We want a full-size walking humanoid in the catalogue for university robotics labs and small research groups. They want to write walking and handling software on a machine that works out of the box, and to repair it themselves without sending it back. Expect about 100 a year. It's a premium product: performance comes before price, but I don't want tooling that 100 a year can't carry.

It should be 1.67 m tall in its ready stance and weigh 62 kg with its battery. The customers' software expects 29 body axes, a two-axis neck and two fingered hands with six drives each. It has to carry 3 kg in each hand, also at arm's length, and bend its knees at least 120 degrees. The hip pitch and knee joints should give bursts of 200 N m, so that it can get up from a squat with a load. It works indoors on flat floors, for two hours on a charge at a mean of 550 W. The pack must suit the charger we already sell, 46.2 V when full. The head needs a depth camera. There must be an emergency stop on the body and another by radio. Every lab has a hoist with straps, and the robot will hang from it during trials and whenever it is off.

We have a normal prototype and small-series shop, and the usual suppliers around it: sheet metal, castings and forgings, moulders, 3D printing, milling and turning, gear cutting, heat treatment, rubber, extrusions, painting and anodising, circuit boards, and catalogue motors, bearings and reducers.

---

**1. What the loads are**

I size the joints for 70 kg, because I doubt that 62 kg can be reached.
- Squat with 6 kg of load, thighs level: at most 76 × 9.81 / 2 × 0.425 m = 158 N m a knee. The 200 N m burst covers this.
- One leg, with the same load: 76 × 9.81 × 0.142 m = 106 N m sideways at the hip.
- Level arm: 3 × 9.81 × 0.63 m = 18.5 N m from the load at the shoulder, about 30 with the arm.

**2. One family of joint modules**

Thirty-one different drives could not be stocked or repaired. I use seven motor frames, each with a frameless motor, reducer, crossed roller output bearing, two encoders and driver board. A lab changes a module as a whole.

| Axes | Reducer | Rated / peak, N m | Needed, N m |
|---|---|---|---|
| Hip pitch, knee | planetary 7:1 | 66.5 / 230 | 200 burst |
| Hip roll | strain wave 80:1 | 104 / 160 | 106 |
| Hip yaw | strain wave 100:1 | 64 / 105 | to be tested |
| Waist roll, yaw | strain wave 100:1 | 64 / 107 | to be tested |
| Waist pitch | strain wave 160:1 | 64 / 120 | see 8 |
| Shoulder pitch, roll | strain wave 100:1 | 43 / 65 | 30 |
| Shoulder yaw, elbow | strain wave 100:1 | 14 / 30 | about 14.6 |
| Forearm, wrist, neck | strain wave 100:1 | 4.9 / 6 | about 4.3 |
| Ankle pitch; roll | planetary 31.4:1 | 18.6 / 48; 7.7 / 12 | see 8 |

For hip pitch and knee, a size 25 strain wave set loses: it bears 178 N m repeatedly and turns at 420 deg/s. The planetary set should bear 250 N m, and the motor gives 38 × 7 × 0.95 = 253. The controller stops at 230 N m and 860 deg/s.

**3. A slim knee that folds**

The large module is 150 mm across its flange and 96 mm long. On the knee axis it would replace a fork 54 mm wide and put its mass 225 mm lower. So it sits in the thigh and turns the shank through a 45 mm crank and an equal lever, joined by a 225 mm link. The knee folds 137 degrees.

The price is leverage. At 21 and 116 degrees the link's arm is 45 × cos 47.5° = 30 mm, so 230 N m puts about 7.5 kN in it. The controller limits the link to that force, so at both ends of travel, where the arm is 16.5 mm, the knee has only 7.5 × 16.5 = 124 N m. The 10 mm thick 7075 link sees about 75 MPa on average at its eyes. Crank and pin are one piece of 42CrMo4, with the pin hardened. A nose on the shank stops the knee 3 degrees past straight, before the linkage reaches its dead centre.

**4. Two ankle drives that share the work**

With one drive per axis, pitch would have one gear set's 25 N m. Instead two modules lie across the calf and push the heel through rods. Moving together they pitch the foot, with 2 × 25 × 58 / 60 = 48 N m; moving against each other they roll it. The drives also stay off the foot. Horns and flats on the ankle cross stop it 2 degrees past its ranges.

**5. Hips, trunk and arms**

- The hip pitch axes slope 35 degrees down and outward. A straight forward swing therefore uses all three hip axes, which the software must handle.
- The torso is two 4 mm 6061 plates screwed to milled blocks 88 mm deep. Each joint face has one dowel in a round hole and one in a slot, so scatter in their spacing can't jam them.
- Wrist pitch and roll cross in one point. The pitch drive stays in the forearm and works a 20 mm crank and link.
- Hands are bought: 540 g, six drives, 24 V and RS-485.

**6. Power, stop and cables**

- The pack holds 1,170 Wh, which is 2.1 h at 550 W. It sits between two rails and charges in place.
- The mean current is 550 / 33 = 17 A with an empty pack, behind a 30 A main fuse. Every branch fuse is no larger than its wires and contacts.
- The button acts on two channels, as the radio receiver will: a contactor and the soft-start transistors. The computer stays on.
- Supply and a twisted data pair run from module to module through hollow shafts, with loops at the knee and wrist. The legs have their own 6 mm² trunk behind the waist.
- I leave out brakes, which would add mass to 31 joints. The robot sinks without power, so two M8 lifting eyes in the neck deck take the hoist's straps. A raised arm would still fall with its load, so the driver boards must short the motor windings when power goes; how slowly it then sinks is to be tested.

**7. Making 100 a year**

- Limb links: 7075-T6 milled from billet. There are at most four of each in a robot, too few for forging dies. Inside corners get radii that normal cutters leave.
- Module housings, flanges and the upper arm: turned, then drilled, so they are round.
- Sun and planets: hobbed and hardened, then ground on the sun's shank and in the planets' bores. Ring gear: shaped.
- Flat plates up to 5 mm thick: laser cut. The torso plates then get their holes and slots in one set-up on the mill.
- Limb and head covers: PA12 printed in powder, without tools.
- Chest shield and back cover: large 2.4 mm shells round the battery, moulded in flame-retardant PC-ABS in aluminium tools, with 1.5 degrees of draft.
- Soles: die-cut rubber. Battery rails: sawn angle.
- Bought: motors, strain wave and ankle gear sets, bearings, hands, pack, computer, camera, rod ends and fans.

**Assembly and service**

1. Build each module.
2. Screw the waist roll drive to the pelvis's back plate, add the waist link and the hip rings with their pitch drives, and close with the front plate. Then build the waist upward.
3. Build each leg from the thigh down, and hang it on its hip block.
4. Screw the torso blocks to the front plate, then close with the back plate.
5. Add arms, neck and head bracket.
6. Plug the torso's cables, fit the pack and plug it, then add the covers.
7. Hang the robot, power it with limited current and record the joint zeros.

The chest shield is notched round the lifting eyes, so it comes off while the robot hangs.

**8. Check against the brief**

- Height 1.67 m: met in the stance with bent knees; about 1.71 m with straight legs.
- 62 kg: missed. I estimate about 70 kg, to be weighed. Saving 8 kg would cost burst torque or running time: is 70 kg acceptable?
- Axes, neck and hands: met (12 in the legs, 3 in the waist, 14 in the arms; two in the neck; six drives a hand).
- 3 kg a hand at arm's length: met at shoulder and wrist. The elbow, and with a bent arm the shoulder yaw, needs about 14.6 N m against 14 rated. That 14 is the gear's average in motion; held still, the motor's 0.22 × 100 × 0.7 = 15.4 N m counts, but the controller's steady limit is still 14 and must be raised for a still joint. The arm's weight is an estimate, so whether the motor holds a level forearm without overheating is to be tested. The waist's pitch needs about 2 × 30 = 60 N m upright with both arms out, close to its rated 64. At a 40 degree bow it needs about 115, close to its 120 N m peak, and the controller stops there. How long it can hold that is still to be calculated. The bought hand's grip on 3 kg is to be tested.
- Knee bend of 120 degrees: met, 137.
- 200 N m bursts: met at the hip, if the planetary teeth bear it, which needs a strength sum. At the knee, on the same condition, met from 15 to 122 degrees, missed at the ends (124 N m). Rising from the deepest crouch is to be tested. The controller limits the link to 7.5 kN, so an arm of 200 / 7.5 = 26.7 mm is enough for 200 N m; a fixed 120 N m outside 21 to 116 degrees would narrow the range to those. Loaded squats end at 122 degrees until the link, its pins and bushes and the knee drive's output bearing are made to bear 200 / 16.5 = 12.1 kN.
- Two hours: 2.1 h by calculation, to be tested. Ageing will use up the spare 6%, so the cells' fade must be reckoned in.
- Camera, stop on the body: met. Charger: met in voltage (11 × 4.2 = 46.2 V); plug and current must still be matched.
- Radio stop: missed so far. The stop circuit provides for it, but the receiver and its transmitter are still to be chosen. They must be a safety-rated pair that also stops the robot when the signal is lost, and the receiver needs a place in the torso and a socket on the power board, where all eleven are taken.
- Hoist: missed so far; with the right eyes, to be tested. The eyes are 90 mm apart under a head 136 mm wide, so the straps need a spreader bar, which must come with the robot. They lean outward, across the plane of the eyes' rings, where an eye bolt is weakest. Swivel eyes rated for a side pull must replace them, with wider notches in the chest shield so that they can turn. Their room beside the neck, their thread's hold in the aluminium deck and the jolt of a fall into the straps have to be worked out.
- Flat floors: to be tested. At 70 kg, 48 N m holds the weight only 70 mm ahead of the ankle, so the robot can't stand on the ball of one foot. Sideways, 12 N m holds it only 17 mm off. A gait calculation must show whether a loaded walk needs stronger ankle drives.
- Repair by the lab: to be tested. A module is changed as a whole, but some are reached only after others come off.
- Working out of the box: not shown; the control software isn't in the model yet.
- Cost, with the tools for the two mouldings: not costed. The tools' share per robot must be set against printed shells.

Other weak spots:
- On one leg with 6 kg of load, the hip roll needs slightly more than its rated torque, so the robot can't stand like that without end. A motor rated at 1.77 N m, not 1.73, would cure it.
- Joints turned directly by a module have no metal stops; they must be added, or overtravel can tear the cables.
- The knee's output bearing has an estimated static margin of 1.06, and the waist's pitch and yaw bearings 1.02 with the other two waist drives at their peaks. Makers ask for about 1.5, so the knee needs a larger bearing, as a lower peak would miss the 200 N m, and the waist larger bearings or lower peaks.
- Gear and bearing ratings need checking against suppliers' sheets, and the milled leg links need a fatigue sum, with notches and press fits, and a fatigue test.

The model that follows doesn't have the radio stop's receiver and socket, the swivel eyes and their notches, the spreader bar, the metal stops or the shorting of the windings yet. I won't release it without them.

design.py (build123d, millimetres) builds the pieces and their assembly, and ends with product, the parts list, where each made piece names the folder of its shop programs. Part 1 of 5:

FILE: design.py
"""A 1.67 m electric humanoid: 29 body axes, a two-axis neck and two six-drive hands."""

import math
from bisect import bisect
from collections import defaultdict
from dataclasses import dataclass, replace
from functools import cache
from itertools import accumulate
from types import SimpleNamespace

from build123d import *


# ---------------------------------------------------------------- fits and screws
PRESS = 0.02  # interference of a dowel's seat, on the diameter; the bearing seats of a module have half of it
SQUEEZE, PIN_SQUEEZE, SQUEEZE_MOST = 0.005, 0.0035, 0.09  # loaded press fits: share of the diameter for a hollow shaft and for a solid pin, and the most
BOND = 0.04  # play of a bonded seat
PILOT = 0.06  # play of a pilot
CLOSE = 0.02  # play of the pilots that centre fine-toothed gearing, and of a dowel in its loose hole
NIP = 0.15  # gap under a clamp ring, so that its screws load the bearing
LEAD = 0.4  # lead-in chamfer
PITCH = {2: 0.4, 2.5: 0.45, 3: 0.5, 4: 0.7, 5: 0.8, 6: 1, 8: 1.25}
CLEARANCE = {2: 2.4, 2.5: 2.9, 3: 3.4, 4: 4.5, 5: 5.5, 6: 6.6}
HEAD = {2: 3.8, 2.5: 4.5, 3: 5.5, 4: 7, 5: 8.5, 6: 10}  # ISO 4762
KEY = {2: 1.5, 2.5: 2, 3: 2.5, 4: 3, 5: 4, 6: 5}
COUNTERBORE = {2: 4.2, 2.5: 5, 3: 6, 4: 8, 5: 9, 6: 11}
# Cap screws are class 12.9, the others 10.9; all but those of plastic covers go in with thread locker.
LENGTHS = (4, 5, 6, 8, 10, 12, 14, 16, 18, 20, 22, 25, 28, 30, 35, 40, 45, 50)
DOWEL = {2.5: 6, 3: 8, 4: 10, 5: 10}  # ISO 2338: diameter and length
UP = (Align.CENTER, Align.CENTER, Align.MIN)

# ---------------------------------------------------------------- actuator modules
# A module's origin is the middle of its output face, and its z runs back through gearing, motor and driver.
HUB_PILOT = 2  # the output flange enters its link this far
CAP_Z = 3  # front of the bearing cap
POST, WAVE = 3.2, 0.8  # from end shield to driver board, and the working height of the rotor's wave washer
BOARD_T = 1.6
COVER_WALL = 1.4
SHIM, EYELET, TUBE_Z = 0.2, 3, 4  # friction shim, cable eyelet, front of the cable tube
SPIGOT, CODE_WHEEL, PAD_T = 2, (0.3, 1), 2.7  # length of a centring spigot; the code wheel's place over the end shield and its thickness; a thermal pad
SNAP_RING, SNAP_GROOVE, COLLAR = (1.75, 1), (0.3, 1.05, 0.8), 0.8  # the front rotor bearing's ring: width, thickness; its groove: depth, width, land; the rotor's stop
SEALS, SEAL_LIP = {6: (10, 2), 8: (12, 3), 10: (14, 3), 12: (18, 3)}, 0.2  # lip seals by cable tube: outside and width; the lip's interference
CLAMP_T = 5  # the plate behind the hip roll bearing's inner ring
ANKLE_TEETH = (36, 22, 80, 19, 77)  # module 0.4: sun, planet, fixed ring, the planet's second step, output ring
GEAR_MODULE, SUN_TEETH, PLANET_TEETH, PLANETS, BACKLASH = 1, 18, 45, 3, 0.06  # 7 to 1
RING_TEETH = SUN_TEETH + 2 * PLANET_TEETH
PLANET_R = GEAR_MODULE * (SUN_TEETH + PLANET_TEETH) / 2
PLANET_START, PLANET_PIN, PLANET_STUD, PLANET_BORE, NEEDLE_W = 30, 12, 10, 16, 10
CARRIER_D, CARRIER_T, SUN_SHANK, SUN_SHANK_L = 95, 2, 15, 34


@dataclass(frozen=True)
class Size:
    """One frame size of the actuator family. A circle is (screw, count, pitch diameter), a bearing (bore, outside, width)."""

    name: str
    body: float
    flange: float
    mount: tuple  # flange to the fixed link
    case: tuple  # cap, gear case and ring to the motor housing
    out: tuple  # moving link to the output flange
    boss: tuple  # a bought reducer to the output flange
    roller: tuple
    ball: tuple
    hub: tuple  # diameter and thickness of the output flange
    gear: tuple  # pitch diameter and width of the ring, length of the set
    motor: tuple  # outside, stack, end winding, air gap diameter, rotor bore
    tube: float  # cable tube, 0.5 wall
    ratio: float
    torque: tuple  # of the motor: rated and peak, N m
    board: str
    frame: str  # the size whose motor and cover it uses
    ring: float  # outside of the reducer's fixed ring
    centre: float  # bore of the reducer's boss
    shoulder: float  # the shoulder behind the output bearing's inner ring
    dowels: tuple  # in the output and in the mounting flange
    limit: tuple  # of the gearing: average torque and repeated peak in N m, input rpm, efficiency
    bolted: tuple = ()  # an output bearing with screw holes in both rings: roller circle, static rating in kN
    nose: tuple = ()  # an output bearing in a housing wider than the motor: that housing's diameter and its screws

    flanged = property(lambda s: bool(s.bolted) and s.roller[1] == s.flange)  # the mounting screws pass through the bearing
    z_roller = property(lambda s: CAP_Z if s.bolted else s.hub[1] + (3 if s.nose else 0.5))  # before a wide bearing the output's threads are blind
    z_race = property(lambda s: s.z_roller + s.roller[2])
    z_boss = property(lambda s: s.z_race + (CLAMP_T if s.nose else 0))
    z_web = property(lambda s: s.z_boss + s.gear[2])
    z_ring = property(lambda s: s.z_web - s.gear[1])
    z_front = property(lambda s: CAP_Z + math.ceil(s.mount[0]) if s.flanged else s.z_ring - 4)  # the two faces of the mounting flange
    z_back = property(lambda s: s.z_web + 2.5)
    z_case = property(lambda s: max(s.z_ring - 5, s.z_boss + SPIGOT + s.case[0] + 0.5) if s.flanged or s.nose else CAP_Z + s.case[0])  # under the heads of the case screws
    z_ball = property(lambda s: s.z_web + 1.4)
    z_seal = property(lambda s: s.z_ring - SEALS[s.tube][1] - 0.2 if s.boss else s.z_web + SUN_SHANK_L + 1)
    z_stack = property(lambda s: s.z_web + s.ball[2] + 1 + s.motor[2])
    z_rear_ball = property(lambda s: s.z_stack + s.motor[1] + 0.5)
    z_end = property(lambda s: s.z_stack + s.motor[1] + max(s.motor[2] + 3, s.ball[2] + 1.5) + WAVE)
    z_board = property(lambda s: s.z_end + POST)
    z_top = property(lambda s: s.z_board + BOARD_T)
    z_cover = property(lambda s: s.z_top + BOARDS[s.board].room + COVER_WALL)
    coil_r = property(lambda s: min(s.motor[0] / 2 - 2, (s.case[2] - s.case[0]) / 2 - 1.5))
    gear_room = property(lambda s: s.gear[0] / 2 + (1.5 if s.ratio == 7 else 0.8))
    case_bore = property(lambda s: s.case[2] + HEAD[s.case[0]] + 1.5)
    wave_bore = property(lambda s: s.ball[0] - 1)
    nose_d = property(lambda s: s.nose[0] if s.nose else s.body)
    boss_d = property(lambda s: s.shoulder if s.bolted else s.boss[2] + 2 * s.boss[0] if s.nose else s.roller[0] + 3)
    race_pilot = property(lambda s: s.case_bore if s.flanged or s.nose else s.case[2] - 2 * s.case[0])


# The grease is shut in by the sealed output and rotor bearings, a lip seal on the cable tube, and liquid gasket on the faces of the fixed ring.
# An output bearing bears a tilt of its static rating times half its roller circle.
# Strain wave sets 14 to 25 have the ring, length and ratings of the high-torque cup series; size 11 is a short cup, at two thirds of the standard one's ratings.
SIZE_11 = Size("11", 41, 52, (2.5, 4, 46.5), (2, 6, 35), (2.5, 4, 19), (2, 6, 11.5), (15, 26, 5), (10, 19, 5), (24, 6.5), (28, 5, 13), (36, 8, 3.5, 22, 15), 6, -100, (0.07, 0.2), "36", "11",
               ring=40, centre=8, shoulder=18, dowels=(2.5, 2.5), limit=(5.9, 7.3, 8500, 0.7))
SIZE_14 = Size("14", 51, 63, (3, 4, 57), (3, 6, 44), (3, 6, 25.5), (3, 6, 17), (8, 63, 10), (12, 21, 5), (31, 7.5), (35.5, 6, 24), (46, 9, 3.5, 30, 21), 8, -100, (0.22, 0.62), "46", "14",
               ring=50, centre=11, shoulder=23, dowels=(3, 3), limit=(14, 36, 8500, 0.7), bolted=(42.5, 7.5))  # bears a tilt of 160 N m; the shoulder gives 65
SIZE_17 = Size("17", 61, 73, (3, 6, 67), (3, 8, 54), (4, 6, 30.5), (3, 10, 19), (8, 61, 13), (12, 21, 5), (37, 7.5), (43, 6.5, 27), (54, 18, 3.5, 34, 25), 8, -100, (0.62, 1.8), "46", "17",
               ring=60, centre=11, shoulder=27, dowels=(3, 3), limit=(51, 70, 7300, 0.7), bolted=(42.5, 7.5))  # bears a tilt of 160 N m; the other shoulder drive gives 65
SIZE_20 = Size("20", 70, 86, (4, 6, 78), (3, 12, 62), (5, 6, 40), (4, 8, 24), (30, 55, 10), (17, 26, 5), (49, 8.5), (51, 7.5, 29), (66, 14, 4, 44, 34), 12, -100, (0.92, 2.6), "66", "20",
               ring=70, centre=16, shoulder=37, dowels=(4, 3), limit=(64, 107, 6500, 0.7))
SIZE_25 = Size("25", 85, 112, (4, 6, 104), (4, 12, 75), (5, 6, 49), (5, 8, 30), (50, 80, 13), (17, 26, 5), (59, 9), (63.5, 10, 32), (80, 18, 5, 52, 41), 12, -80, (1.73, 5.2), "66", "25",
               ring=85, centre=20, shoulder=57, dowels=(5, 3), limit=(113, 178, 5600, 0.75), nose=(96, (3, 12, 89)))  # 20.9 kN: bears a tilt of 669 N m; hip pitch and the weight give 343
SIZE_130 = Size("130", 130, 150, (5, 8, 140), (4, 8, 120), (5, 6, 76), (), (90, 106, 8), (20, 32, 7), (100, 9), (108, 12, 14.5), (125, 26, 5, 98, 84), 10, 7, (10, 38), "112", "130",
                ring=130, centre=0, shoulder=94, dowels=(5, 4), limit=(70, 250, 1500, 0.95))
SIZE_YAW = replace(SIZE_20, name="hip yaw", roller=(12, 86, 13), shoulder=33, bolted=(62, 15.1))  # bears a tilt of 468 N m; hip pitch and roll together give 323
SIZE_BOW = replace(SIZE_20, ratio=-160, limit=(64, 120, 6500, 0.7))  # the strongest set of this size
SIZE_TWIST = replace(SIZE_11, name="twist", roller=(6, 52, 9), bolted=(32, 3.83))  # bears a tilt of 61 N m; the payload gives 9 at rest and 13.5 in walking; it also carries the wrist's overhung crank
SIZE_ANKLE = replace(SIZE_14, name="ankle", frame="ankle", case=(3, 4, 43), boss=(3, 6, 15), roller=(20, 36, 8), gear=(35.5, 6, 16), motor=(46, 15, 3.5, 30, 21), torque=(0.36, 1.03),
                     ratio=round((1 + ANKLE_TEETH[2] / ANKLE_TEETH[0]) / (1 - ANKLE_TEETH[2] * ANKLE_TEETH[3] / (ANKLE_TEETH[4] * ANKLE_TEETH[1])), 1),
                     centre=10, shoulder=24, limit=(10, 25, 8000, 0.85), bolted=())
FRAMES = {s.name: s for s in (SIZE_11, SIZE_14, SIZE_17, SIZE_20, SIZE_25, SIZE_130, SIZE_ANKLE)}
# Driver boards: diameter, radius and angles of the screws, screw, radius and angles of the motor's leads, lead, radius of the sockets, their window in the cover, room above; radii and half angle of the pad under the transistors
BOARDS = {
    "36": SimpleNamespace(d=36, hole=7, screw_r=15, screws=(0, 180), screw=2, lead_r=13.3, leads=(206, 218, 230), lead=0.8, socket_r=13, window=14, room=5, pad=()),
    "46": SimpleNamespace(d=46, hole=9, screw_r=19.7, screws=(0, 180), screw=2.5, lead_r=17.9, leads=(204, 215, 226), lead=1, socket_r=16, window=17, room=5.4, pad=()),
    "66": SimpleNamespace(d=66, hole=13, screw_r=29.5, screws=(0, 180), screw=2.5, lead_r=27.2, leads=(204, 215, 226), lead=1.6, socket_r=22, window=25, room=7, pad=(15, 25, 36)),
    "112": SimpleNamespace(d=112, hole=11, screw_r=42, screws=(45, 135, 225, 315), screw=3, lead_r=52, leads=(168, 180, 192), lead=2.6, socket_r=30, window=28, room=9.5, pad=(31, 48, 24)),
}
# The arm's modules whose cable is tied to a horn on the cover, and the tie's distance from the cover
HORNS = {"shoulder pitch": 24, "shoulder roll": 10, "shoulder yaw": 26, "elbow": 7, "forearm twist": 12}
OWN_COVERS = ("shoulder pitch", "shoulder yaw", "forearm twist")  # these differ from the usual cover of their size

# ---------------------------------------------------------------- skeleton
# Limbs are described on the robot's left (+x); y runs backward.
THIGH_LEAN, SHANK_LEAN, ARM_SPREAD, FINGER_CURL = 17, 20, 9, 10  # the stance, degrees
THIGH, SHANK, ANKLE_Z, ANKLE_DROP = 425, 370, 75, 20
HIP_X, HIP_SLOPE, REACH = 142, 35, 44  # REACH: from a pitch drive's face to the roll axis
HIP_ROLL_Y, YAW_OFFSET, YAW_DROP = 64, 20, 14
HIP_PLATE, HIP_FLOOR = 54, 6  # half the width of the hip bracket; the hip block's further thickness under the roll screws
HIP_WINDOW, NOSE_PLAY = (20, 4.5), 1  # the window in the hip bracket's plate: place and radius of its ends; the room before the roll module's cap
HIP_RIBS, HIP_RIB_T, HIP_RIB_Z = ((-19.5, -2), (9, 9)), 10.5, 16  # the hip block's gussets: side and toe of each, thickness, top
HIP_FLANK = 33.2  # the outer side of the hip block's boss, along which its plate runs out
KNEE_X, DRUM_X, DRUM_Z = -28, -46, -200  # knee plane and knee drive in the thigh
THIGH_BROW, THIGH_BEVEL = (-75, -180, 12), 4.5  # the round at the top of the thigh's flat front: y, z, radius; the bevel down both its edges
KNEE_RANGE, KNEE_CRANK, KNEE_LINK_T = 137, 45, 10
KNEE_PIN, LINK_PIN, ANKLE_PIN = 20, 14, 10
KNEE_BUSHES, KNEE_SQUEEZE = ((25, 28, 10), (15, 17, 12)), 0.04  # in the cheek beside the link and in the outer one; the pin's interference in the tongue
KNEE_R, LEVER_BOSS, LEVER_SEAT, LEVER_SQUEEZE = 30, 14, 24, 0.03  # radii of the knee and of the boss round the lever pin; that pin's seat and interference
KNEE_ROOF, KNEE_STOP, KNEE_NOSE = 43, 3, (-12, -24)  # from the knee to the roof of its fork; degrees past straight at which the shank's nose meets it, and from where to where
TONGUE, CHEEK, OUTER_CHEEK, THRUST = 14, 10, 14, 1  # half the shank's tongue, the cheeks of the knee fork, a thrust washer
KNEE_PIN_END = 2 * TONGUE + THRUST + OUTER_CHEEK + 0.5  # from its shoulder; its washer runs clear of the cheek
ANKLE_DRIVES, ANKLE_FACE, CALF, BARREL = (-92, -160), 35, 32, 35  # two barrels across the calf, with their outputs on opposite sides
ANKLE_CRANK, HEEL_LEVER, HEEL_X, BALL_W, ROD_END = 60, 58, 24, 18, 30  # the rods pass the barrels by 2 mm at full pitch and roll together
CROSS_X, LUG, ANKLE_FORK = 12, 10, 25
ROLL_PIN_Y = 4  # the roll pin's middle lies behind the cross, for the thicker lug under the heel's horn
ANKLE_PITCH, ANKLE_ROLL, ANKLE_STOP = (-57, 20), 20, 2  # the ankle's ranges, and how many degrees past them its cross meets shank and foot
ANKLE_ROOF, FOOT_WELL = 20, 15.5  # from the pitch axis to the roof of the shank's fork, and from the roll axis to the floor between the foot's lugs
CROSS_HORN, PITCH_PAD, ROLL_PAD = 8, (8, 14), (3, 8)  # half the width of the cross's horns; where they lie on that roof, and its foot on that floor
SOLE_T, FOOT_PLATE_T, TOE_CAP, TOE, HEEL = 8, 5, -92, (-117, 45), (36, 37)  # toe and heel: centre and radius
WAIST_RISE, SPINE, WAIST_TOP = 107, 92, 58  # hip to roll axis, to pitch axis, to yaw face
PELVIS_Y, PELVIS_T, WAIST_RING = 80, 10, 12
HIP_EAR_Z, HIP_EAR_X, HIP_DOWELS = 82, (-10, 6, 22, 38), (-2, 30)
FRAME_DOWEL, DOWEL_OUT = 4, 3.8  # dowels of the pelvis and the torso, and how far they stand out
DOWEL_SLOT = 0.5  # how far a torso block's second dowel may stand either way along its slot in the frame
FRAME_Y, FRAME_T, DECK_Z, DECK_T = 44, 4, 282, 12  # torso frame
SHOULDER_X, SHOULDER_Z, SHOULDER_RISE, SHOULDER_ROLL_Y = 208, 278, 15, -50
ARM_OFFSET, ARM_DROP, UPPER_ARM, ELBOW_AHEAD, ELBOW_X = 38, 54, 272, 18, -41.5
ELBOW_BRIDGE, ELBOW_CUP, ELBOW_RING = (40, 48), (-98, -41), 18
ELBOW_GROOVE = ((0, 0), (0, 19), (13, 31), (16, 34))  # the cable's way over the fork's cheek and through it
FOREARM, WRIST_RING, HAND_DROP, GRIP = 108, 6, 42, (-29, 0, -80)  # GRIP: the middle of a 30 mm handle in the closed hand
WRIST_DRIVE_Z, WRIST_CRANK, WRIST_X, WRIST_WEB = -32.5, 20, 27, 4
WRIST_BUSH, WRIST_SHOULDER = (6, 8, 4), 5
NECK, HEAD_SHELF = 115, (60, 66)
PALM, PHALANX, THUMB_PHALANGES, FINGERTIP, FINGER_W = 100, 42, (27, 25), 44, 17
FINGERS, THUMB_AT = {"index": -30, "middle": -10, "ring": 10, "little": 30}, (-26, -20, -68)
BATTERY, BATTERY_Z, SWITCH_Z, RAIL = (154, 76, 196), 62, 236, (40, 4, 120)
BATTERY_HUMP, HUMP_Z, PACK_PLAY = (126, 46, 80), 176, 1  # ten of the 66 cells and the protection board reach into the frame
PACK_BAY = (26, 46, 8)  # the bay in the pack's side for its plug: height, length, depth
EYE_AT, EYE = (45, -20), (8, 13, 20, 6, 36)  # lifting eyes, DIN 580 M8: thread, its length, collar, its height, ring
EYE_SHIM, EYE_NOTCH = 0.6, 11  # the shim is peeled until the tight eye stands fore and aft, 14 degrees a leaf; half the notch in the chest shield
HAND_BOARD, HAND_BOARD_Y = (44, 26), 52
COMPUTER, COMPUTER_Z = (100, 26, 72), 100
POWER_BOARD, POWER_Z, HUB_BOARD, HUB_Z, SPACER = (84, 90), 200, (84, 44), -90, 5
TIE_MOUNT = (10, 10, 4)
SADDLE_W, SADDLE_H, SADDLE_LEAN, SADDLE_PITCH = 10, 12, 30, 22  # the saddles at both ends of the trunk's loop
FAN, FAN_AT, LIGHT, LIGHT_Z = 40, (69, 165), (40, 26, 8), 37
STOP_AT, STOP_HOLE = (0, 100), 16.5

# ---------------------------------------------------------------- skins
# Rows: place along the loft, from and to across, from and to in depth, fullness, widest line.
WALL, DRAFT, TORSO_TOP = 2.4, 1.5, 293
TORSO_ROWS = [(z, -w, w, front, back, (5, 3.2), 0) for z, w, front, back in (
    (17, 59, -60, 84), (36, 79, -74, 118), (56, 96, -86, 141), (90, 107, -97, 142), (150, 112, -103, 143),
    (205, 113, -101, 143), (250, 111, -93, 142), (TORSO_TOP, 106, -83, 139))]
COLLAR_ROWS = [(286, -88, 88, -40, 77, 3, 0), (304, -75, 75, -40, 71, 3, 0), (328, -54, 54, -40, 63, 3, 0)]
CHEST_SLOTS = [(42, z, 30) for z in (75, 122, 169, 232)] + [(78, z, 34) for z in (98, 146, 194)]  # x, z, length
HEAD_ROWS = [(-53, -36, 36, -58, 30, 2.8, 0), (-30, -52, 52, -70, 48, 2.8, 0), (10, -63, 63, -78, 64, 2.8, 0), (60, -68, 68, -80, 72, 2.8, 0), (160, -65, 65, -76, 72, 2.8, 0)]
HEAD_CROWN, HEAD_WINDOWS = 52, ((91, 100, 42, 16), (52, 96, 7, 3), (17, 104, 48, 21))  # z of the middle, width, height, corner
FOREARM_ROWS = [(-68, -40, 40, -32, 32, 4, 0), (-40, -42, 42, -33, 33, 4, 0), (2, -42, 42, -32, 32, 4, 0), (30, -32, 32, -31, 31, 2.1, 0)]
PALM_ROWS = [(-PALM - 4, -12, 12, -42, 42, 5, 0), (-75, -15, 16, -41, 42, 4, 0), (-45, -18, 18, -33, 38, 3.2, 0), (-22, -19, 19, -25, 29, 2.6, 0), (0, -19, 19, -20, 20, 2.2, 0)]
OUTER_THIGH_ROWS = [(z, front, back, -60, high, 5, -16) for z, front, back, high in (
    (-385, -38, 1, 13), (-335, -49, 3, 24), (-285, -60, 26, 42), (-245, -70, 64, 56), (-200, -79, 79, 58), (-165, -75, 72, 58), (-135, -57, 55, 56), (-80, -34, 34, 53))]
INNER_THIGH_ROWS = [(z, front, back, -high, 0, 6, -43.3) for z, front, back, high in (
    (-345, -47, 22, 71), (-290, -59, 44, 71), (-245, -70, 68, 74), (-200, -78, 78, 75), (-104, -70, 68, 75))]
INNER_THIGH_SCREWS, OUTER_THIGH_SCREWS = ((-70, -200), (-30, -292), (-24, -332)), ((-36, -28, -312), (43, -32, -124), (43, 32, -124))
THIGH_WINDOWS = (((37, -236, 6), (40, -164, 6)), ((20, -294, 3), (26, -272, 5)))  # the outer cover's window on the knee drive and the vent under it: x, z and radius of both ends
SHOE_ROWS = [(TOE[0] - TOE[1] + 1, -44, 44, -30, 36, 2.8, 0), (-82, -42, 42, -30, 46, 2.8, 0), (-45, -40, 40, -30, 54, 3, 0), (HEEL[0] + HEEL[1] - 1, -36, 36, -30, 46, 4, 0)]
UPRIGHT = Plane((0, 0, 0), x_dir=(0, 0, 1), z_dir=(0, 1, 0))  # rows: z, x, y
SIDEWAYS = Plane((0, 0, 0), x_dir=(0, 0, -1), z_dir=(1, 0, 0))  # rows: -z, y, x
LENGTHWISE = Plane((0, 0, 0), x_dir=(0, 1, 0), z_dir=(0, 0, 1))  # rows: y, -x, z


# ---------------------------------------------------------------- features
def outline(*corners):
    """A half section in the XZ plane through (r, z) or (r, z, chamfer)."""
    points = []
    for before, here, after in zip(corners[-1:] + corners[:-1], corners, corners[1:] + corners[:1]):
        p = Vector(here[:2])
        points += [p + (Vector(q[:2]) - p).normalized() * here[2] for q in (before, after)] if len(here) > 2 else [p]
    return Plane.XZ * Face(Wire.make_polygon(points))


def contour(*corners):
    """A face in the XY plane through (x, y) or (x, y, corner radius)."""
    edges, ends = [], []
    for before, here, after in zip(corners[-1:] + corners[:-1], corners, corners[1:] + corners[:1]):
        p = Vector(here[:2])
        if len(here) == 2:
            ends.append((p, p))
            continue
        u, v = ((Vector(q[:2]) - p).normalized() for q in (before, after))
        half = math.acos(u.dot(v)) / 2
        a, b = (p + way * here[2] / math.tan(half) for way in (u, v))
        edges.append(Edge.make_three_point_arc(a, p + (u + v).normalized() * here[2] * (1 / math.sin(half) - 1), b))
        ends.append((a, b))
    edges += [Edge.make_line(a[1], b[0]) for a, b in zip(ends, ends[1:] + ends[:1]) if (a[1] - b[0]).length > 1e-6]
    face = Face(Wire(edges))
    return face if face.normal_at().Z > 0 else -face


def belt(*wheels):
    """The face inside a belt laid anticlockwise round (x, y, r): a negative r is a hollow, none a sharp corner."""
    wheels, runs, edges = [(Vector(w[:2]), w[2] if len(w) > 2 else 0) for w in wheels], [], []
    for (a, ra), (b, rb) in zip(wheels, wheels[1:] + wheels[:1]):
        normal = math.degrees(math.atan2((b - a).Y, (b - a).X) - math.acos((ra - rb) / (b - a).length))
        runs.append(normal)
        edges.append(Edge.make_line(a + polar(ra, normal), b + polar(rb, normal)))
    for (centre, r), arrive, leave in zip(wheels, runs[-1:] + runs[:-1], runs):
        wrap = (leave - arrive) % 360 if r > 0 else -((arrive - leave) % 360)
        if r:
            edges.append(Edge.make_three_point_arc(*(centre + polar(r, arrive + wrap * k / 2) for k in range(3))))
    face = Face(Wire(edges))
    return face if face.normal_at().Z > 0 else -face


def panel(u0, u1, v0, v1, r=None):
    """A rectangle, with round corners if r is given."""
    return contour(*[(u, v, r) if r else (u, v) for u, v in ((u0, v0), (u1, v0), (u1, v1), (u0, v1))])


def both(*half):
    """An outline that is the same on both sides, from its right half, given bottom to top."""
    return [*half, *((-c[0], *c[1:]) for c in reversed(half) if c[0])]


def prism(along, face, start, end, mode=Mode.ADD):
    """Extrudes a face drawn as (y, z) along "x", as (x, z) along "y" or as (x, y) along "z"."""
    plane, unit = {"x": (Plane.YZ, Vector(1, 0, 0)), "y": (Plane.XZ, Vector(0, 1, 0)), "z": (Plane.XY, Vector(0, 0, 1))}[along]
    extrude(Pos(unit * start) * (plane * face), end - start, dir=unit, mode=mode)


def pocket(along, face, start, end):
    prism(along, face, start, end, Mode.SUBTRACT)


def trim(along, face):
    prism(along, face, -500, 500, Mode.INTERSECT)


def break_edge(part, along, end, size):
    """Chamfers the rim of the first (0) or last (-1) face along an axis."""
    chamfer([e for f in part.faces().filter_by(along).group_by(along)[end] for e in f.outer_wire().edges()], size)


def polar(r, angle, z=0):
    return Vector(r * math.cos(math.radians(angle)), r * math.sin(math.radians(angle)), z)


def stop_face(height, angle, *along):
    """The corners of a link's stop: after a turn by this angle they lie on a flat at this height over its pivot."""
    return [tuple(polar(height, 90 - angle) + polar(u, -angle))[:2] for u in along]


def axis_at(origin, way, x=None):
    """A place whose z runs along the given way."""
    return Location(Plane(origin, x_dir=x or ((0, 1, 0) if abs(Vector(way).X) > 0.01 else (1, 0, 0)), z_dir=way))


FLIP = Rot(0, 180, 0)


def ring_of(circle, z=0, start=None):
    """The places of a bolt circle. Circles of four and eight straddle the axes."""
    _, count, pcd = circle
    start = (0 if count == 6 else 180 / count) if start is None else start
    return [Pos(polar(pcd / 2, start + 360 * k / count, z)) for k in range(count)]


def drill(places, d, depth, mode=Mode.SUBTRACT):
    with Locations(*places):
        Cylinder(d / 2, depth, align=UP, mode=mode)


def pad(places, d, height):
    drill(places, d, height, Mode.ADD)


def tap(places, d, depth):
    """Blind threads that take a screw to this depth, with the tap's run-out and the drill's overrun."""
    drill(places, d, depth + 1.5 * PITCH[d])
    drill(places, d - PITCH[d], depth + 3.2 * PITCH[d])


def tight(d, solid=False):
    """The size of a shaft that is pressed into a bore of d."""
    return round(d + min((PIN_SQUEEZE if solid else SQUEEZE) * d, SQUEEZE_MOST), 3)


def screw_length(grip, thread):
    """The shortest stock screw that passes the grip and engages this much."""
    return next(n for n in LENGTHS if n >= grip + thread - 1e-6)


def mount_length(s):
    return screw_length(s.z_back - s.z_front, 1.3 * s.mount[0])


def out_floor(s, sunk=True):
    """What a link keeps under the heads of the output screws, and the screws' length."""
    length = screw_length((0.6 if sunk else 1.6) * s.out[0] + HIP_FLOOR * (s is SIZE_25), s.hub[1] - 0.5)
    return length - s.hub[1] + 0.5, length


def plate_t(s, sunk=True):
    """Thickness of a link where it sits on an output flange."""
    return HUB_PILOT + out_floor(s, sunk)[0] + sunk * s.out[0]


def mount_dowel(s, z=0):
    return Pos(0, -s.mount[2] / 2, z)


def out_dowel(s, z=0):
    return Pos(0, -s.out[2] / 2 - 6 * (s is SIZE_130), z)


def dowel_seats(places, d, depth):
    drill(places, d - PRESS, depth + 0.3)


def module_seat(s, at, depth, nose=False, through=False):
    """Bore, threads and dowel hole for a module's flange: round its motor, or round its nose."""
    face = at * (Pos(0, 0, s.z_front) * FLIP if nose else Pos(0, 0, s.z_back))
    bore = (s.nose_d if nose else s.body) / 2 + 0.1
    revolve(face * outline((0, 0), (bore + 0.5, 0), (bore, 0.5), (bore, depth), (0, depth)), Axis(face), mode=Mode.SUBTRACT)
    places, thread = [face * p for p in ring_of(s.mount)], mount_length(s) - s.z_back + s.z_front
    through = through or depth <= 3.2 * s.mount[0]
    if through:
        drill(places, s.mount[0], depth)
    else:
        tap(places, s.mount[0], thread)
    drill([face * mount_dowel(s)], s.dowels[1] + CLOSE, depth if through else s.dowels[1])


def flutes(s, at, reach, d, depth):
    """Hollows a socket out between the screws of its module, but for the dowel's place."""
    count = s.mount[1]
    drill([at * p for p in ring_of((0, count, 2 * reach - d), s.z_back, 30 if count == 6 else 0) if p.position.Y > d / 2 - reach + 1], d, depth)


def hub_seat(s, at, sunk=True, proud=0, well=None):
    """Pilot recess, screw holes, dowel hole and cable hole of a link that sits on a module's output flange."""
    face, r, rest, floor = at * FLIP, (s.hub[0] + PILOT) / 2, plate_t(s, sunk) - HUB_PILOT + proud, out_floor(s, sunk)[0]
    drill([at], 2 * r, HUB_PILOT)
    drill([face], s.tube + 5, rest)
    drill([face * out_dowel(s)], s.dowels[0] + CLOSE, rest)
    drill([face * p for p in ring_of(s.out)], CLEARANCE[s.out[0]], floor)
    if sunk:
        drill([face * p for p in ring_of(s.out, floor)], well or COUNTERBORE[s.out[0]], rest - floor)


def gear_outline(teeth, backlash, tip=1.0, root=1.25):
    """Involute teeth of 20 degrees, the first one on +x."""
    pitch_r = GEAR_MODULE * teeth / 2
    base, r_tip, r_root = pitch_r * math.cos(math.radians(20)), pitch_r + tip * GEAR_MODULE, pitch_r - root * GEAR_MODULE
    involute = lambda r: math.tan(math.acos(min(base / r, 1))) - math.acos(min(base / r, 1))
    half = lambda r: math.degrees((math.pi * GEAR_MODULE / 2 - backlash) / (2 * pitch_r) + involute(pitch_r) - involute(r))
    edges, low = [], max(base, r_root)
    for k in range(teeth):
        a = 360 * k / teeth
        for side in (-1, 1):
            edges.append(Edge.make_three_point_arc(*(polar(r, a + side * half(r)) for r in (low, (low + r_tip) / 2, r_tip))))
            if low > r_root:
                edges.append(Edge.make_line(*(polar(r, a + side * half(r)) for r in (r_root, low))))
        edges.append(Edge.make_three_point_arc(*(polar(r_tip, a + side * half(r_tip)) for side in (-1, 0, 1))))
        edges.append(Edge.make_line(polar(r_root, a + half(r_root)), polar(r_root, a + 360 / teeth - half(r_root))))
    face = Face(Wire(edges))
    return face if face.normal_at().Z > 0 else -face


# ---------------------------------------------------------------- standard parts
def make_screw(kind, d, length):
    """ISO 4762 cap, ISO 7380 button or ISO 10642 countersunk screw."""
    r = d / 2
    head = {
        "ISO4762": [(r, 0), (HEAD[d] / 2, 0), (HEAD[d] / 2, d), (0, d)],
        "ISO7380": [(r, 0), (1.9 * r, 0), (1.9 * r, 0.2 * r), (1.5 * r, 0.75 * r), (0.85 * r, 1.1 * r), (0, 1.1 * r)],
        "ISO10642": [(r, -1.24 * r), (2.24 * r, 0), (0, 0)],
    }[kind]
    with BuildPart() as screw:
        revolve(outline((0, -length), (r, -length), *head), Axis.Z)
        with BuildSketch(Plane.XY.offset(head[-1][1])):
            RegularPolygon(KEY[d] / 2 * (1 if kind == "ISO4762" else 0.8), 6, major_radius=False)
        extrude(amount=-0.4 * d, mode=Mode.SUBTRACT)
    return screw.part


def make_ring(bore, outside, width):
    """A bearing ring, washer, spacer or ring magnet."""
    with BuildPart() as ring:
        Cylinder(outside / 2, width, align=UP)
        Hole(bore / 2)
    return ring.part


def make_dowel(d):
    with BuildPart() as dowel:
        revolve(outline((0, 0), (d / 2, 0, d / 10), (d / 2, DOWEL[d], d / 10), (0, DOWEL[d])), Axis.Z)
    return dowel.part


def make_snap_ring(bore):
    """As it sits in its groove."""
    (width, t), r = SNAP_RING, bore / 2 + SNAP_GROOVE[0]
    with BuildPart() as ring:
        revolve(outline((r - width, 0), (r, 0), (r, t), (r - width, t)), Axis.Z, 330)
    return ring.part


def make_lip_seal(shaft):
    """Its lip points to -z, toward the grease."""
    (outside, width), lip = SEALS[shaft], (shaft - SEAL_LIP) / 2
    r = outside / 2
    with BuildPart() as seal:
        revolve(outline((lip, 0.3), (lip + 0.5, 0.3), (lip + 1, width - 0.7), (r - 0.7, width - 0.7), (r - 0.7, 0), (r, 0), (r, width), (lip + 0.6, width), (lip, 0.7)), Axis.Z)
    return seal.part


def make_eye_bolt():
    d, length, collar, height, ring = EYE
    with BuildPart() as eye:
        revolve(outline((0, -length), (d / 2, -length), (d / 2, 0), (collar / 2, 0), (collar / 2, height, 2), (0, height)), Axis.Z)
        with Locations(axis_at((0, 0, ring / 2 + 0.5), (1, 0, 0))):
            Torus((ring - d) / 2, d / 2)
    return eye.part


def race_split(bearing):
    """Diameter at which a bearing's inner ring ends."""
    return round(bearing[0] + (bearing[1] - bearing[0]) / 3, 1)


# ---------------------------------------------------------------- pieces of a module
def case_ring(s, z=0):
    return ring_of(s.case, z, 30 if s.case[1] == 6 else 0)


def case_length(s):
    return screw_length(s.z_web - s.z_case, 1.3 * s.case[0])


def nose_ring(s, z=0):
    """The screws through a wide bearing's cap and housing."""
    return ring_of(s.nose[1], z)


def nose_screw(s):
    """Their size, their length and the face under their heads."""
    d = s.nose[1][0]
    return d, screw_length(s.z_boss - CAP_Z - d, 2 * d), CAP_Z + d


def make_bearing_cap(s):
    """Clamps the outer ring of the output bearing, and closes round the flange with a narrow gap."""
    r, hole, seat, t = s.nose_d / 2, s.hub[0] / 2 + 0.3, (s.roller[1] + 0.1) / 2, s.z_roller - CAP_Z
    screws, d = (nose_ring(s), nose_screw(s)[0]) if s.nose else (case_ring(s), s.case[0])
    inside = [(seat - 3, t), (seat - 3, t - 0.5), (hole, t - 0.5)] if s.nose else [(hole, t)]
    with BuildPart() as cap:
        revolve(outline((hole, 0, 0.2), (r, 0, 0.2), (r, t + 1 - NIP), (seat, t + 1 - NIP, 0.3), (seat, t), *inside), Axis.Z)
        drill(screws, CLEARANCE[d], t + 1)
        drill(screws, COUNTERBORE[d], d)
    return cap.part


def make_bearing_housing(s):
    """Seats a bearing that is wider than the circle of the case screws, and covers their heads."""
    r, seat, z0, pilot = s.nose_d / 2, (s.roller[1] - PRESS / 2) / 2, s.z_roller + 1, s.race_pilot / 2
    with BuildPart() as housing:
        revolve(outline((seat, z0, LEAD), (r, z0, LEAD), (r, s.z_boss, 0.2), (pilot, s.z_boss), (pilot, s.z_boss + SPIGOT, 0.3), (seat - 3, s.z_boss + SPIGOT), (seat - 3, s.z_race), (seat, s.z_race)), Axis.Z)
        drill(nose_ring(s), CLEARANCE[nose_screw(s)[0]], s.z_boss)
    return housing.part


def make_clamp_plate(s):
    """The reducer's boss screws draw it onto a wide bearing's inner ring, with a friction shim on each face."""
    t, bore, r = CLAMP_T - SHIM, s.centre / 2 + 0.1, s.shoulder / 2
    with BuildPart() as plate:
        revolve(outline((bore, 0, 0.3), (r, 0, 0.2), (r, t, 0.2), (bore, t)), Axis.Z)
        drill(boss_ring(s), CLEARANCE[s.boss[0]], t)
    return plate.part


def make_gear_case(s):
    """Carries the output bearing, the reducer's ring and the mounting flange."""
    r, seat, play = s.nose_d / 2, (s.roller[1] - PRESS / 2) / 2, PILOT if s is SIZE_130 else CLOSE  # the planets' backlash takes up a plain pilot's play
    ring, pilot = (s.ring + play) / 2, (s.race_pilot + CLOSE) / 2
    if s.bolted or s.nose:
        z0, floor = s.z_boss, max(s.z_case, s.z_boss + SPIGOT + 0.5)
        front = [(s.gear_room, s.z_ring), (s.gear_room, floor), (pilot, floor), (pilot, z0, 0.3)]
    else:
        z0, room, shoulder = s.z_roller + 1, max(s.gear_room, seat), seat - (1 if s is SIZE_11 else 1.5)
        front = [(room, s.z_ring), (room, s.z_boss + 1.5), (shoulder, s.z_boss + 1.5), (shoulder, s.z_boss), (seat, s.z_boss), (seat, z0, LEAD)]
    with BuildPart() as case:
        revolve(outline((r, z0), (r, s.z_front), (s.flange / 2, s.z_front, LEAD), (s.flange / 2, s.z_back, LEAD), (ring, s.z_back, 0.3), (ring, s.z_ring), *front), Axis.Z)
        drill(case_ring(s), CLEARANCE[s.case[0]], s.z_ring)
        if s.nose:
            d, length, head = nose_screw(s)
            tap(nose_ring(s, z0), d, head + length - z0)
        drill(ring_of(s.mount, s.z_front), CLEARANCE[s.mount[0]], s.z_back - s.z_front)
        dowel_seats([mount_dowel(s, s.z_front)], s.dowels[1], s.z_back - s.z_front)
    return case.part


def race_screws(s, z=0):
    """They keep a bolted bearing on its gear case, between the mounting screws."""
    return ring_of(s.mount, z, 30 if s.mount[1] == 6 else 0)


def race_length(s):
    return screw_length(s.z_boss - s.z_front, 1.5 * s.mount[0])


def make_bolted_case(s):
    """The gear case behind a bolted output bearing; the mounting screws pass through both."""
    r, d, bore, ring = s.flange / 2, s.mount[0], (s.case_bore + CLOSE) / 2, (s.ring + CLOSE) / 2
    with BuildPart() as case:
        revolve(outline((bore, s.z_boss, 0.3), (r, s.z_boss, 0.2), (r, s.z_back, 0.2), (ring, s.z_back, 0.3), (ring, s.z_ring),
                        (s.gear_room, s.z_ring), (s.gear_room, s.z_case), (bore, s.z_case)), Axis.Z)
        drill(case_ring(s, s.z_case), CLEARANCE[s.case[0]], s.z_ring - s.z_case)
        drill(ring_of(s.mount), d + 0.6, s.z_back)
        tap(race_screws(s, s.z_boss), d, s.z_front + race_length(s) - s.z_boss)
        dowel_seats([mount_dowel(s, s.z_back) * FLIP], s.dowels[1], DOWEL[s.dowels[1]] - s.dowels[1] + 0.2)
    return case.part


def make_bolted_outer(s):
    """The mounting screws hold it if it is as wide as the flange, else the case screws."""
    r, race, pilot = s.roller[1] / 2, s.bolted[0] / 2 + 0.1, s.race_pilot / 2
    screws, d, head = (ring_of(s.mount) + race_screws(s), s.mount[0], s.z_front) if s.flanged else (case_ring(s), s.case[0], s.z_case)
    with BuildPart() as ring:
        revolve(outline((race, CAP_Z), (r, CAP_Z), (r, s.z_boss), (pilot, s.z_boss), (pilot, s.z_boss + SPIGOT, 0.3), (race, s.z_boss + SPIGOT)), Axis.Z)
        drill(screws, CLEARANCE[d], s.z_boss)
        drill(screws, COUNTERBORE[d] + 0.8 * s.flanged, head)
    return ring.part


def inner_threads(s):
    """Places, size and depth of the threads in a bolted bearing's inner ring."""
    return (ring_of(s.out), s.out[0], s.hub[1] + 1), ([p * FLIP for p in boss_ring(s, s.z_boss - SHIM)], s.boss[0], boss_grip(s)[1] - 1)


def make_bolted_inner(s):
    """It is the module's output flange, and centres the flexspline."""
    r, race, tube, mouth, back = s.hub[0] / 2, s.bolted[0] / 2, (s.tube + BOND) / 2, s.tube / 2 + 2.75, s.z_boss - SHIM
    with BuildPart() as ring:
        revolve(outline((mouth, 0, LEAD), (r, 0, LEAD), (r, CAP_Z), (race, CAP_Z), (race, back), *boss_spigot(s), (tube, TUBE_Z, 0.3), (mouth, TUBE_Z)), Axis.Z)
        for holes in inner_threads(s):
            drill(*holes)
        dowel_seats([out_dowel(s)], s.dowels[0], DOWEL[s.dowels[0]] - s.dowels[0])
    return ring.part


def planet_ring(z=0):
    return [Rot(0, 0, PLANET_START + 360 * k / PLANETS) * Pos(PLANET_R, 0, z) for k in range(PLANETS)]


def carrier_screws(z=0):
    """A pair between each two planets, close to the bearing."""
    return [Pos(polar(40, PLANET_START + 360 * (k + 0.5) / PLANETS + a, z)) for k in range(PLANETS) for a in (-14, 14)]


def boss_ring(s, z=0):
    return ring_of(s.boss, z, 30 if s.boss[1] == 6 else 0)


def boss_grip(s):
    """Thickness of a reducer's boss, and the length of its screws."""
    return 3, screw_length(3 + s.z_boss - s.z_race, 1.5 * s.boss[0])


def boss_spigot(s):
    """The corners of the spigot that centres a reducer's boss."""
    r, top = (s.centre - CLOSE) / 2, s.z_boss + SPIGOT
    return (r, s.z_race - SHIM), (r, top, 0.3), ((s.tube + BOND) / 2, top)

def make_output_flange(s):
    r, seat, tube, mouth = s.hub[0] / 2, (s.roller[0] + PRESS / 2) / 2, (s.tube + BOND) / 2, s.tube / 2 + 2.75
    back = s.z_race - (SHIM if s.boss else NIP)
    with BuildPart() as flange:
        revolve(outline((mouth, 0, LEAD), (r, 0, LEAD), (r, s.z_roller - 0.5), (s.shoulder / 2, s.z_roller - 0.5), (s.shoulder / 2, s.z_roller), (seat, s.z_roller),
                        (seat, back, LEAD), *(boss_spigot(s) if s.boss else [(tube, back, 0.3)]), (tube, TUBE_Z, 0.3), (mouth, TUBE_Z)), Axis.Z)
        if s.nose:
            tap(ring_of(s.out), s.out[0], s.hub[1] - 0.5)
        else:
            drill(ring_of(s.out), s.out[0], s.z_roller if s.boss else back)
        dowel_seats([out_dowel(s)], s.dowels[0], DOWEL[s.dowels[0]] - s.dowels[0])
        if s.boss:
            tap([p * FLIP for p in boss_ring(s, back)], s.boss[0], boss_grip(s)[1] - boss_grip(s)[0] - s.z_boss + back)
        else:
            drill(planet_ring(), PLANET_STUD, back)
            drill(ring_of((0, PLANETS, 44), 3, PLANET_START + 180 / PLANETS), 27, back)
            tap([p * FLIP for p in carrier_screws(back)], 4, 6)
    return flange.part


def make_motor_housing(s):
    """The front rotor bearing sits between a lip and a snap ring, in a boss that reaches under the end winding."""
    r, stator, seat, web = s.body / 2, (s.motor[0] + BOND) / 2, (s.ball[1] - PRESS / 2) / 2, s.z_web + s.ball[2] + 0.5
    relief, step, (deep, wide, land), groove = s.gear_room, s.motor[0] / 2 + 0.6, SNAP_GROOVE, s.z_ball + s.ball[2]
    boss, top = min(seat + 2.5, s.motor[3] / 2 - 0.3), groove + wide + land
    room = max(s.coil_r + 0.5, boss + 5.2)
    spigot = [(s.ring / 2, s.z_back + 0.2), (r, s.z_back + 0.2)] if s.ring < s.body else []
    with BuildPart() as housing:
        revolve(outline((relief, s.z_web), (s.ring / 2, s.z_web, LEAD), *spigot, (r, s.z_end, 0.3), (step, s.z_end, 0.3), (step, s.z_end - 2.5), (stator, s.z_end - 2.5),
                        (stator, s.z_stack), (room, s.z_stack), (room, web), (boss, web), (boss, top), (seat, top, 0.3),
                        (seat, groove + wide), (seat + deep, groove + wide), (seat + deep, groove), (seat, groove), (seat, s.z_ball), (seat - 1, s.z_ball),
                        (seat - 1, s.z_web + 0.5), (relief, s.z_web + 0.5)), Axis.Z)
        tap(case_ring(s, s.z_web), s.case[0], s.z_case + case_length(s) - s.z_web)
        if s is SIZE_130:
            revolve(outline((19, s.z_web), (54, s.z_web), (54, web - 3), (19, web - 3)), Axis.Z, mode=Mode.SUBTRACT)
    return housing.part


def make_rotor_shaft(s):
    """Its nose is knurled for the hub of a bought reducer, or bored for the lip seal and the sun gear."""
    journal, seat, bore = (s.ball[0] + PRESS / 2) / 2, (s.motor[4] - BOND) / 2, s.tube / 2 + 0.5
    front, rear, end = s.z_ball + s.ball[2], s.z_stack + s.motor[1], s.z_end + sum(CODE_WHEEL) + 0.3
    wave, sun = tight(s.wave_bore) / 2, SUN_SHANK / 2
    if s is SIZE_130:  # the sun's shank runs free under the bearing, so that its fit does not swell the journal
        gland, floor = SEALS[s.tube][0] / 2, s.z_seal + SEALS[s.tube][1]
        nose = [(bore, floor), (gland, floor), (gland, s.z_seal, 0.3), (sun, s.z_seal), (sun, front + 1.5), (sun + 0.2, front + 0.5), (sun + 0.2, s.z_web, 0.3), (journal, s.z_web, 0.3)]
    else:
        nose = [(bore, s.z_ring), (wave, s.z_ring, 0.3), (wave, s.z_web), (journal, s.z_web)]
    with BuildPart() as shaft:
        revolve(outline(*nose, (journal, front), (journal + 1, front), (journal + 1, s.z_stack - COLLAR), (seat + 1.5, s.z_stack - COLLAR), (seat + 1.5, s.z_stack),
                        (seat, s.z_stack), (seat, rear, LEAD), (journal + 1, rear), (journal + 1, s.z_rear_ball), (journal, s.z_rear_ball), (journal, end, 0.3), (bore, end)), Axis.Z)
        if s is SIZE_130:
            revolve(outline((14, front), (39, front), (39, rear - 6), (14, rear - 6)), Axis.Z, mode=Mode.SUBTRACT)
            drill(ring_of((0, 8, 57), rear - 6), 16, 6)
    return shaft.part


def board_screws(s, z=0):
    return [Pos(polar(BOARDS[s.board].screw_r, a, z)) for a in BOARDS[s.board].screws]


def motor_leads(s, z=0):
    return [Pos(polar(BOARDS[s.board].lead_r, a, z)) for a in BOARDS[s.board].leads]


def make_end_shield(s):
    """The rear bearing slides in it against a wave washer; the driver board stands on its posts."""
    b, r, seat = BOARDS[s.board], tight(s.motor[0] + 1.2) / 2, (s.ball[1] + CLOSE) / 2
    front, lip = s.z_rear_ball + 0.5, s.z_rear_ball + s.ball[2] + WAVE
    hub = min(seat + 2.5, s.motor[3] / 2 - 0.2)
    with BuildPart() as shield:
        revolve(outline((seat, front, 0.3), (hub, front), (hub, s.z_end - 2.5), (r, s.z_end - 2.5, 0.3), (r, s.z_end), (seat - 2, s.z_end), (seat - 2, lip), (seat, lip)), Axis.Z)
        pad(board_screws(s, s.z_end), 2 * b.screw + 0.5, POST)
        drill(board_screws(s, s.z_end - 2.5), b.screw, POST + 2.5)
        drill(motor_leads(s, s.z_end - 2.5), b.lead + 1, 2.5)
    return shield.part


def make_thermal_pad(s):
    """Leads the transistors' heat into the end shield."""
    b = BOARDS[s.board]
    with BuildPart() as sector:
        revolve(Rot(0, 0, b.leads[1] - b.pad[2]) * outline((b.pad[0], 0), (b.pad[1], 0), (b.pad[1], PAD_T), (b.pad[0], PAD_T)), Axis.Z, 2 * b.pad[2])
    return sector.part


def make_driver_board(s):
    b = BOARDS[s.board]
    with BuildPart() as board:
        Cylinder(b.d / 2, BOARD_T, align=UP)
        Hole(b.hole / 2)
        drill(board_screws(s), b.screw + 0.2, BOARD_T)
        drill(motor_leads(s), b.lead + 0.2, BOARD_T)
        if s is SIZE_130:  # pegs of the angled Micro-Fit socket
            drill([Pos(x, b.socket_r + 1.7, 0) for x in (-5.35, 5.35)], 3, BOARD_T)
    return board.part


def make_driver_cover(s, horn=0):
    """Lies on the board by its screw bosses, and leaves the two sockets and the cable tube open. A horn holds the cable on the axis, so far behind the cover."""
    b, r, w = BOARDS[s.board], s.body / 2 - 0.3, COVER_WALL
    rim, roof = s.z_end + 0.2, s.z_cover - COVER_WALL
    with BuildPart() as cover:
        if s is SIZE_130:  # tapered, so that two modules meet in the pelvis
            revolve(outline((0, s.z_cover), (47, s.z_cover), (58, s.z_top + 0.6), (58, rim), (56.6, rim), (56.6, s.z_top + 0.1), (46.5, roof), (0, roof)), Axis.Z)
        else:
            revolve(outline((0, s.z_cover), (r, s.z_cover, 1.5), (r, rim), (r - w, rim), (r - w, roof, 0.7), (0, roof)), Axis.Z)
        pad(board_screws(s, s.z_top), HEAD[b.screw] + 1, 2)
        pad(board_screws(s, s.z_top + 1), HEAD[b.screw] + 3, s.z_cover - s.z_top - 1)
        drill(board_screws(s, s.z_top), CLEARANCE[b.screw], 3)
        drill(board_screws(s, s.z_top + 2.4), COUNTERBORE[b.screw] + 0.2, 20)
        with BuildSketch(Plane.XY.offset(roof - (9.7 if s is SIZE_130 else 0.1))):
            if s is SIZE_130:
                RectangleRounded(b.window, 120, 4)
            else:
                RectangleRounded(b.window, 2 * b.socket_r + (13 if s.board == "66" else 8), 1.5)
        extrude(amount=12, mode=Mode.SUBTRACT)
        if horn:
            foot, near, z = b.window / 2, s.tube / 4, s.z_cover + horn
            heel, far = b.screw_r - COUNTERBORE[b.screw] / 2 - 0.5, near + 3
            prism("y", contour((foot, roof), (heel, roof), (heel, s.z_cover + 1), (far, z - 2), (far, z + 2), (far + 1, z + 2), (far + 1, z + 3.5, 0.5), (near, z + 3.5, 1), (near, z - 4, 2), (foot, s.z_cover)), -3, 3)
    return cover.part


def make_cable_tube(s):
    """Turns with the output, keeps the cable off the rotor and carries the joint encoder's magnet."""
    return make_ring(s.tube - 1, s.tube, s.z_top + 3.3 - TUBE_Z)


def make_cable_eyelet(tube):
    """Keeps the cable off the ends of the tube."""
    with BuildPart() as eyelet:
        revolve(Plane.XZ * contour((tube / 2 - 0.5, 0), (tube / 2 + 2.5, 0), (tube / 2 + 2.5, EYELET), (tube / 2 - 0.5, EYELET, 2)), Axis.Z)
    return eyelet.part


def make_friction_shim(s):
    """Picked from graded thicknesses, so that the reducer's boss nips a separate inner ring by 0.02."""
    with BuildPart() as shim:
        Cylinder((s.boss_d if s.bolted or s.nose else s.roller[0]) / 2 - 0.2, SHIM, align=UP)
        Hole(s.centre / 2 + 0.1)
        drill(boss_ring(s), CLEARANCE[s.boss[0]], SHIM)
    return shim.part


def make_stator(s):
    """Stack with potted end windings and three phase leads."""
    outside, stack, coil, gap, _ = s.motor
    with BuildPart() as stator:
        revolve(outline((gap / 2, -coil), (s.coil_r, -coil), (s.coil_r, 0), (outside / 2, 0), (outside / 2, stack), (s.coil_r, stack), (s.coil_r, stack + coil), (gap / 2, stack + coil)), Axis.Z)
        pad(motor_leads(s, stack + coil), BOARDS[s.board].lead, s.z_top + 0.4 - s.z_stack - stack - coil)
    return stator.part


def make_reducer_ring(s):
    """The circular spline of a strain wave set, or the ring of the ankle's planetary set."""
    with BuildPart() as ring:
        revolve(outline((s.gear[0] / 2 + 0.05, 0), (s.ring / 2, 0, LEAD), (s.ring / 2, s.gear[1]), (s.gear[0] / 2 + 0.05, s.gear[1])), Axis.Z)
        drill(case_ring(s), CLEARANCE[s.case[0]], s.gear[1])
    return ring.part


def make_reducer_output(s):
    """The flexspline's cup, or the ankle set's output ring. Its boss clamps the output bearing's inner ring."""
    r, boss, bore, wall = s.gear[0] / 2 - 0.1, s.boss_d / 2, s.centre / 2, 0.6 if s.ratio < 0 else 2.2
    with BuildPart() as cup:
        revolve(outline((bore, 0), (boss, 0), (boss, 2.2), (r, 2.2), (r, s.gear[2]), (r - wall, s.gear[2]), (r - wall, 3), (bore, 3)), Axis.Z)
        drill(boss_ring(s), CLEARANCE[s.boss[0]], 3)
    return cup.part


def make_reducer_input(s):
    """The wave generator, or the ankle set's sun with its four stepped planets. Its hub is ordered bored for the shaft and the lip seal.
    A wave generator's collar shuts the front rotor bearing in against the shaft's shoulder, so that the bearing takes its thrust both ways."""
    r, bore, gland, mouth = s.gear[0] / 2 - (0.8 if s.ratio < 0 else 2.4), s.wave_bore / 2, SEALS[s.tube][0] / 2, s.z_seal - s.z_ring
    back, race, journal, seat = s.gear[1], race_split(s.ball) / 2, s.ball[0] / 2 + 0.1, s.z_ball - s.z_ring
    collar = [(race, back), (race, seat), (journal, seat), (journal, back - 0.2), (bore, back - 0.2)] if s.ratio < 0 else [(bore, back)]
    with BuildPart() as hub:
        revolve(outline((gland, mouth, 0.3), (gland + 1.5, mouth), (gland + 1.5, 0), (r, 0), (r, back), *collar, (bore, -0.2), (gland, -0.2)), Axis.Z)
    return hub.part


def make_ring_gear():
    s = SIZE_130
    with BuildPart() as ring:
        revolve(outline((0, 0), (s.body / 2, 0, LEAD), (s.body / 2, s.gear[1], LEAD), (0, s.gear[1])), Axis.Z)
        extrude(gear_outline(RING_TEETH, -BACKLASH, 1.25, 0.9), s.gear[1], mode=Mode.SUBTRACT)
        drill(case_ring(s), CLEARANCE[s.case[0]], s.gear[1])
    return ring.part


def make_sun_gear():
    s, r = SIZE_130, tight(SUN_SHANK) / 2
    with BuildPart() as sun:
        extrude(gear_outline(SUN_TEETH, BACKLASH), s.gear[1])
        revolve(outline((0, s.gear[1]), (r, s.gear[1]), (r, s.gear[1] + SUN_SHANK_L, LEAD), (0, s.gear[1] + SUN_SHANK_L)), Axis.Z)
        drill([Pos()], s.tube + 1, s.gear[1] + SUN_SHANK_L)
    return sun.part


def make_planet_gear():
    with BuildPart() as planet:
        extrude(gear_outline(PLANET_TEETH, BACKLASH), SIZE_130.gear[1])
        drill([Pos()], PLANET_BORE, NEEDLE_W)
        drill([Pos(0, 0, NEEDLE_W)], 34, SIZE_130.gear[1])
    return planet.part


def make_planet_pin():
    """Pressed into the output flange: its shoulder clamps the carrier plate, its head keeps the planet."""
    stud, r, top = tight(PLANET_STUD, solid=True) / 2, (PLANET_PIN - 0.02) / 2, NEEDLE_W + 0.4
    with BuildPart() as pin:
        revolve(outline((0, -18), (stud, -18, LEAD), (stud, 0), (r, 0), (r, top), (9.5, top), (9.5, top + 1.8, 0.3), (0, top + 1.8)), Axis.Z)
    return pin.part


def make_carrier_plate():
    """Cut from hardened strip: the planets' thrust face, which also keeps the output bearing's inner ring."""
    with BuildPart() as plate:
        Cylinder(CARRIER_D / 2, CARRIER_T, align=UP)
        Hole(12)
        drill(planet_ring(), PLANET_STUD + 0.3, CARRIER_T)
        drill(carrier_screws(), CLEARANCE[4], CARRIER_T)
    return plate.part


# ---------------------------------------------------------------- lofted skins
def skin_section(x, y0, y1, z0, z1, n, mid, slope, side, droop):
    """The outline across X at x: y0 to y1 wide at height mid, z0 to z1 high. n: 2 an ellipse, 3 full, 6 nearly square; (above, below) if they differ. Both halves lean in from mid by slope, the draft, and back along X by droop."""
    y, half, edges = (y0 + y1) / 2, (y1 - y0) / 2, []
    for high, power in zip((z1 - mid, z0 - mid), n if isinstance(n, tuple) else (n, n)):
        if abs(high) < 1e-6:
            edges.append(Edge.make_line((x, y1, mid), (x, y0, mid)))
            continue
        lean = min(slope * abs(high), 0.6 * half)
        turns = [k * math.pi / 400 for k in range(401)]
        rise = [abs(math.sin(t)) ** (2 / power) if 0 < k < 400 else 0 for k, t in enumerate(turns)]
        fine = [Vector(x - droop * abs(high) * r, y + (half - lean * r) * math.copysign(abs(math.cos(t)) ** (2 / power), math.cos(t)), mid + high * r) for t, r in zip(turns, rise)]
        run = [0, *accumulate((b - a).length for a, b in zip(fine, fine[1:]))]
        spots = [(bisect(run, s := run[-1] * k / 12) - 1, s) for k in range(1, 12)]
        points = [fine[0], *(fine[i] + (fine[i + 1] - fine[i]) * ((s - run[i]) / (run[i + 1] - run[i])) for i, s in spots), fine[-1]]
        ways = [Vector(-way * droop * abs(high), -lean, way * high).normalized() * (run[-1] / 12) for way in (1, -1)]
        edges.append(Edge.make_spline(points, ways, parameters=list(range(13)), scale=False))
    return Wire([edges[side < 0], Edge.make_line((x, y0, mid), (x, y1, mid))] if side else edges)


def rounded(s, depth, how):
    """Rows that close the end s over depth: a "dome", a barrel about "y" or "z" (which narrows at its tip, for draft), or "flat" with an edge of that radius."""
    x, y0, y1, z0, z1, n, mid = s
    y, out = (y0 + y1) / 2, []
    for f in (0.12, 0.2, 0.3, 0.4, 0.5, 0.6, 0.7, 0.8, 0.87, 0.93, 0.97, 0.99, 1):
        fy, fz = {"dome": (f, f), "y": (1, f), "z": (f, 1 - (1 - f) ** 4 * 1.3), "flat": (1, 1)}[how]
        edge = abs(depth) * (1 - f) * (how == "flat")
        out.append((x + depth * (1 - math.sqrt(1 - f * f)), y + (y0 - y) * fy + edge, y + (y1 - y) * fy - edge, mid + (z0 - mid) * fz + edge, mid + (z1 - mid) * fz - edge, n, mid))
    return out


def even(rows, step):
    """Rows at even steps, on curves that pass through the given ones and never overshoot them: a loft through uneven sections bulges."""
    flat = [(*r[:5], *(r[5] if isinstance(r[5], tuple) else (r[5], r[5])), r[6]) for r in rows]
    steps = [math.hypot(b[0] - a[0], max(abs(v - u) for u, v in zip(a[1:5], b[1:5]))) for a, b in zip(flat, flat[1:])]
    rates = [[(v - u) / h for u, v in zip(a, b)] for a, b, h in zip(flat, flat[1:], steps)]
    slopes = [rates[0], *([2 * p * q / (p + q) if p * q > 0 else 0 for p, q in zip(a, b)] for a, b in zip(rates, rates[1:])), rates[-1]]
    out, count = [], max(round(sum(steps) / step), 20)
    for i in range(count):
        s, k = i * sum(steps) / (count - 1), 0
        while k < len(steps) - 1 and s > steps[k]:
            s, k = s - steps[k], k + 1
        t, h = s / steps[k], steps[k]
        r = [(1 + 2 * t) * (1 - t) ** 2 * a + t * (1 - t) ** 2 * h * p + t * t * (3 - 2 * t) * b + t * t * (t - 1) * h * q for a, b, p, q in zip(flat[k], flat[k + 1], slopes[k], slopes[k + 1])]
        out.append((*r[:5], (r[5], r[6]), r[7]))
    return out


def laid(rows, wall, start, end, past, step):
    rows = [(*r[:5], r[5] if len(r) > 5 else 2.5, r[6] if len(r) > 6 else (r[3] + r[4]) / 2) for r in rows]
    if wall:
        slope = lambda k, i: (rows[min(k + 1, len(rows) - 1)][i] - rows[max(k - 1, 0)][i]) / (rows[min(k + 1, len(rows) - 1)][0] - rows[max(k - 1, 0)][0])
        rows = [(r[0], *(r[i] + wall * math.hypot(1, slope(k, i)) * (1 if i % 2 else -1) for i in range(1, 5)), *r[5:]) for k, r in enumerate(rows)]
    for way, how in ((1, start), (-1, end)):
        first, rest = (rows[0], rows[1:]) if way > 0 else (rows[-1], rows[-2::-1])
        first = (first[0] + way * (wall if how else -past * bool(wall)), *first[1:])
        rows = ((rounded(first, way * max(how[0] - wall, 1), how[1]) if how else [first]) + rest)[::way]
    return even(rows, step)
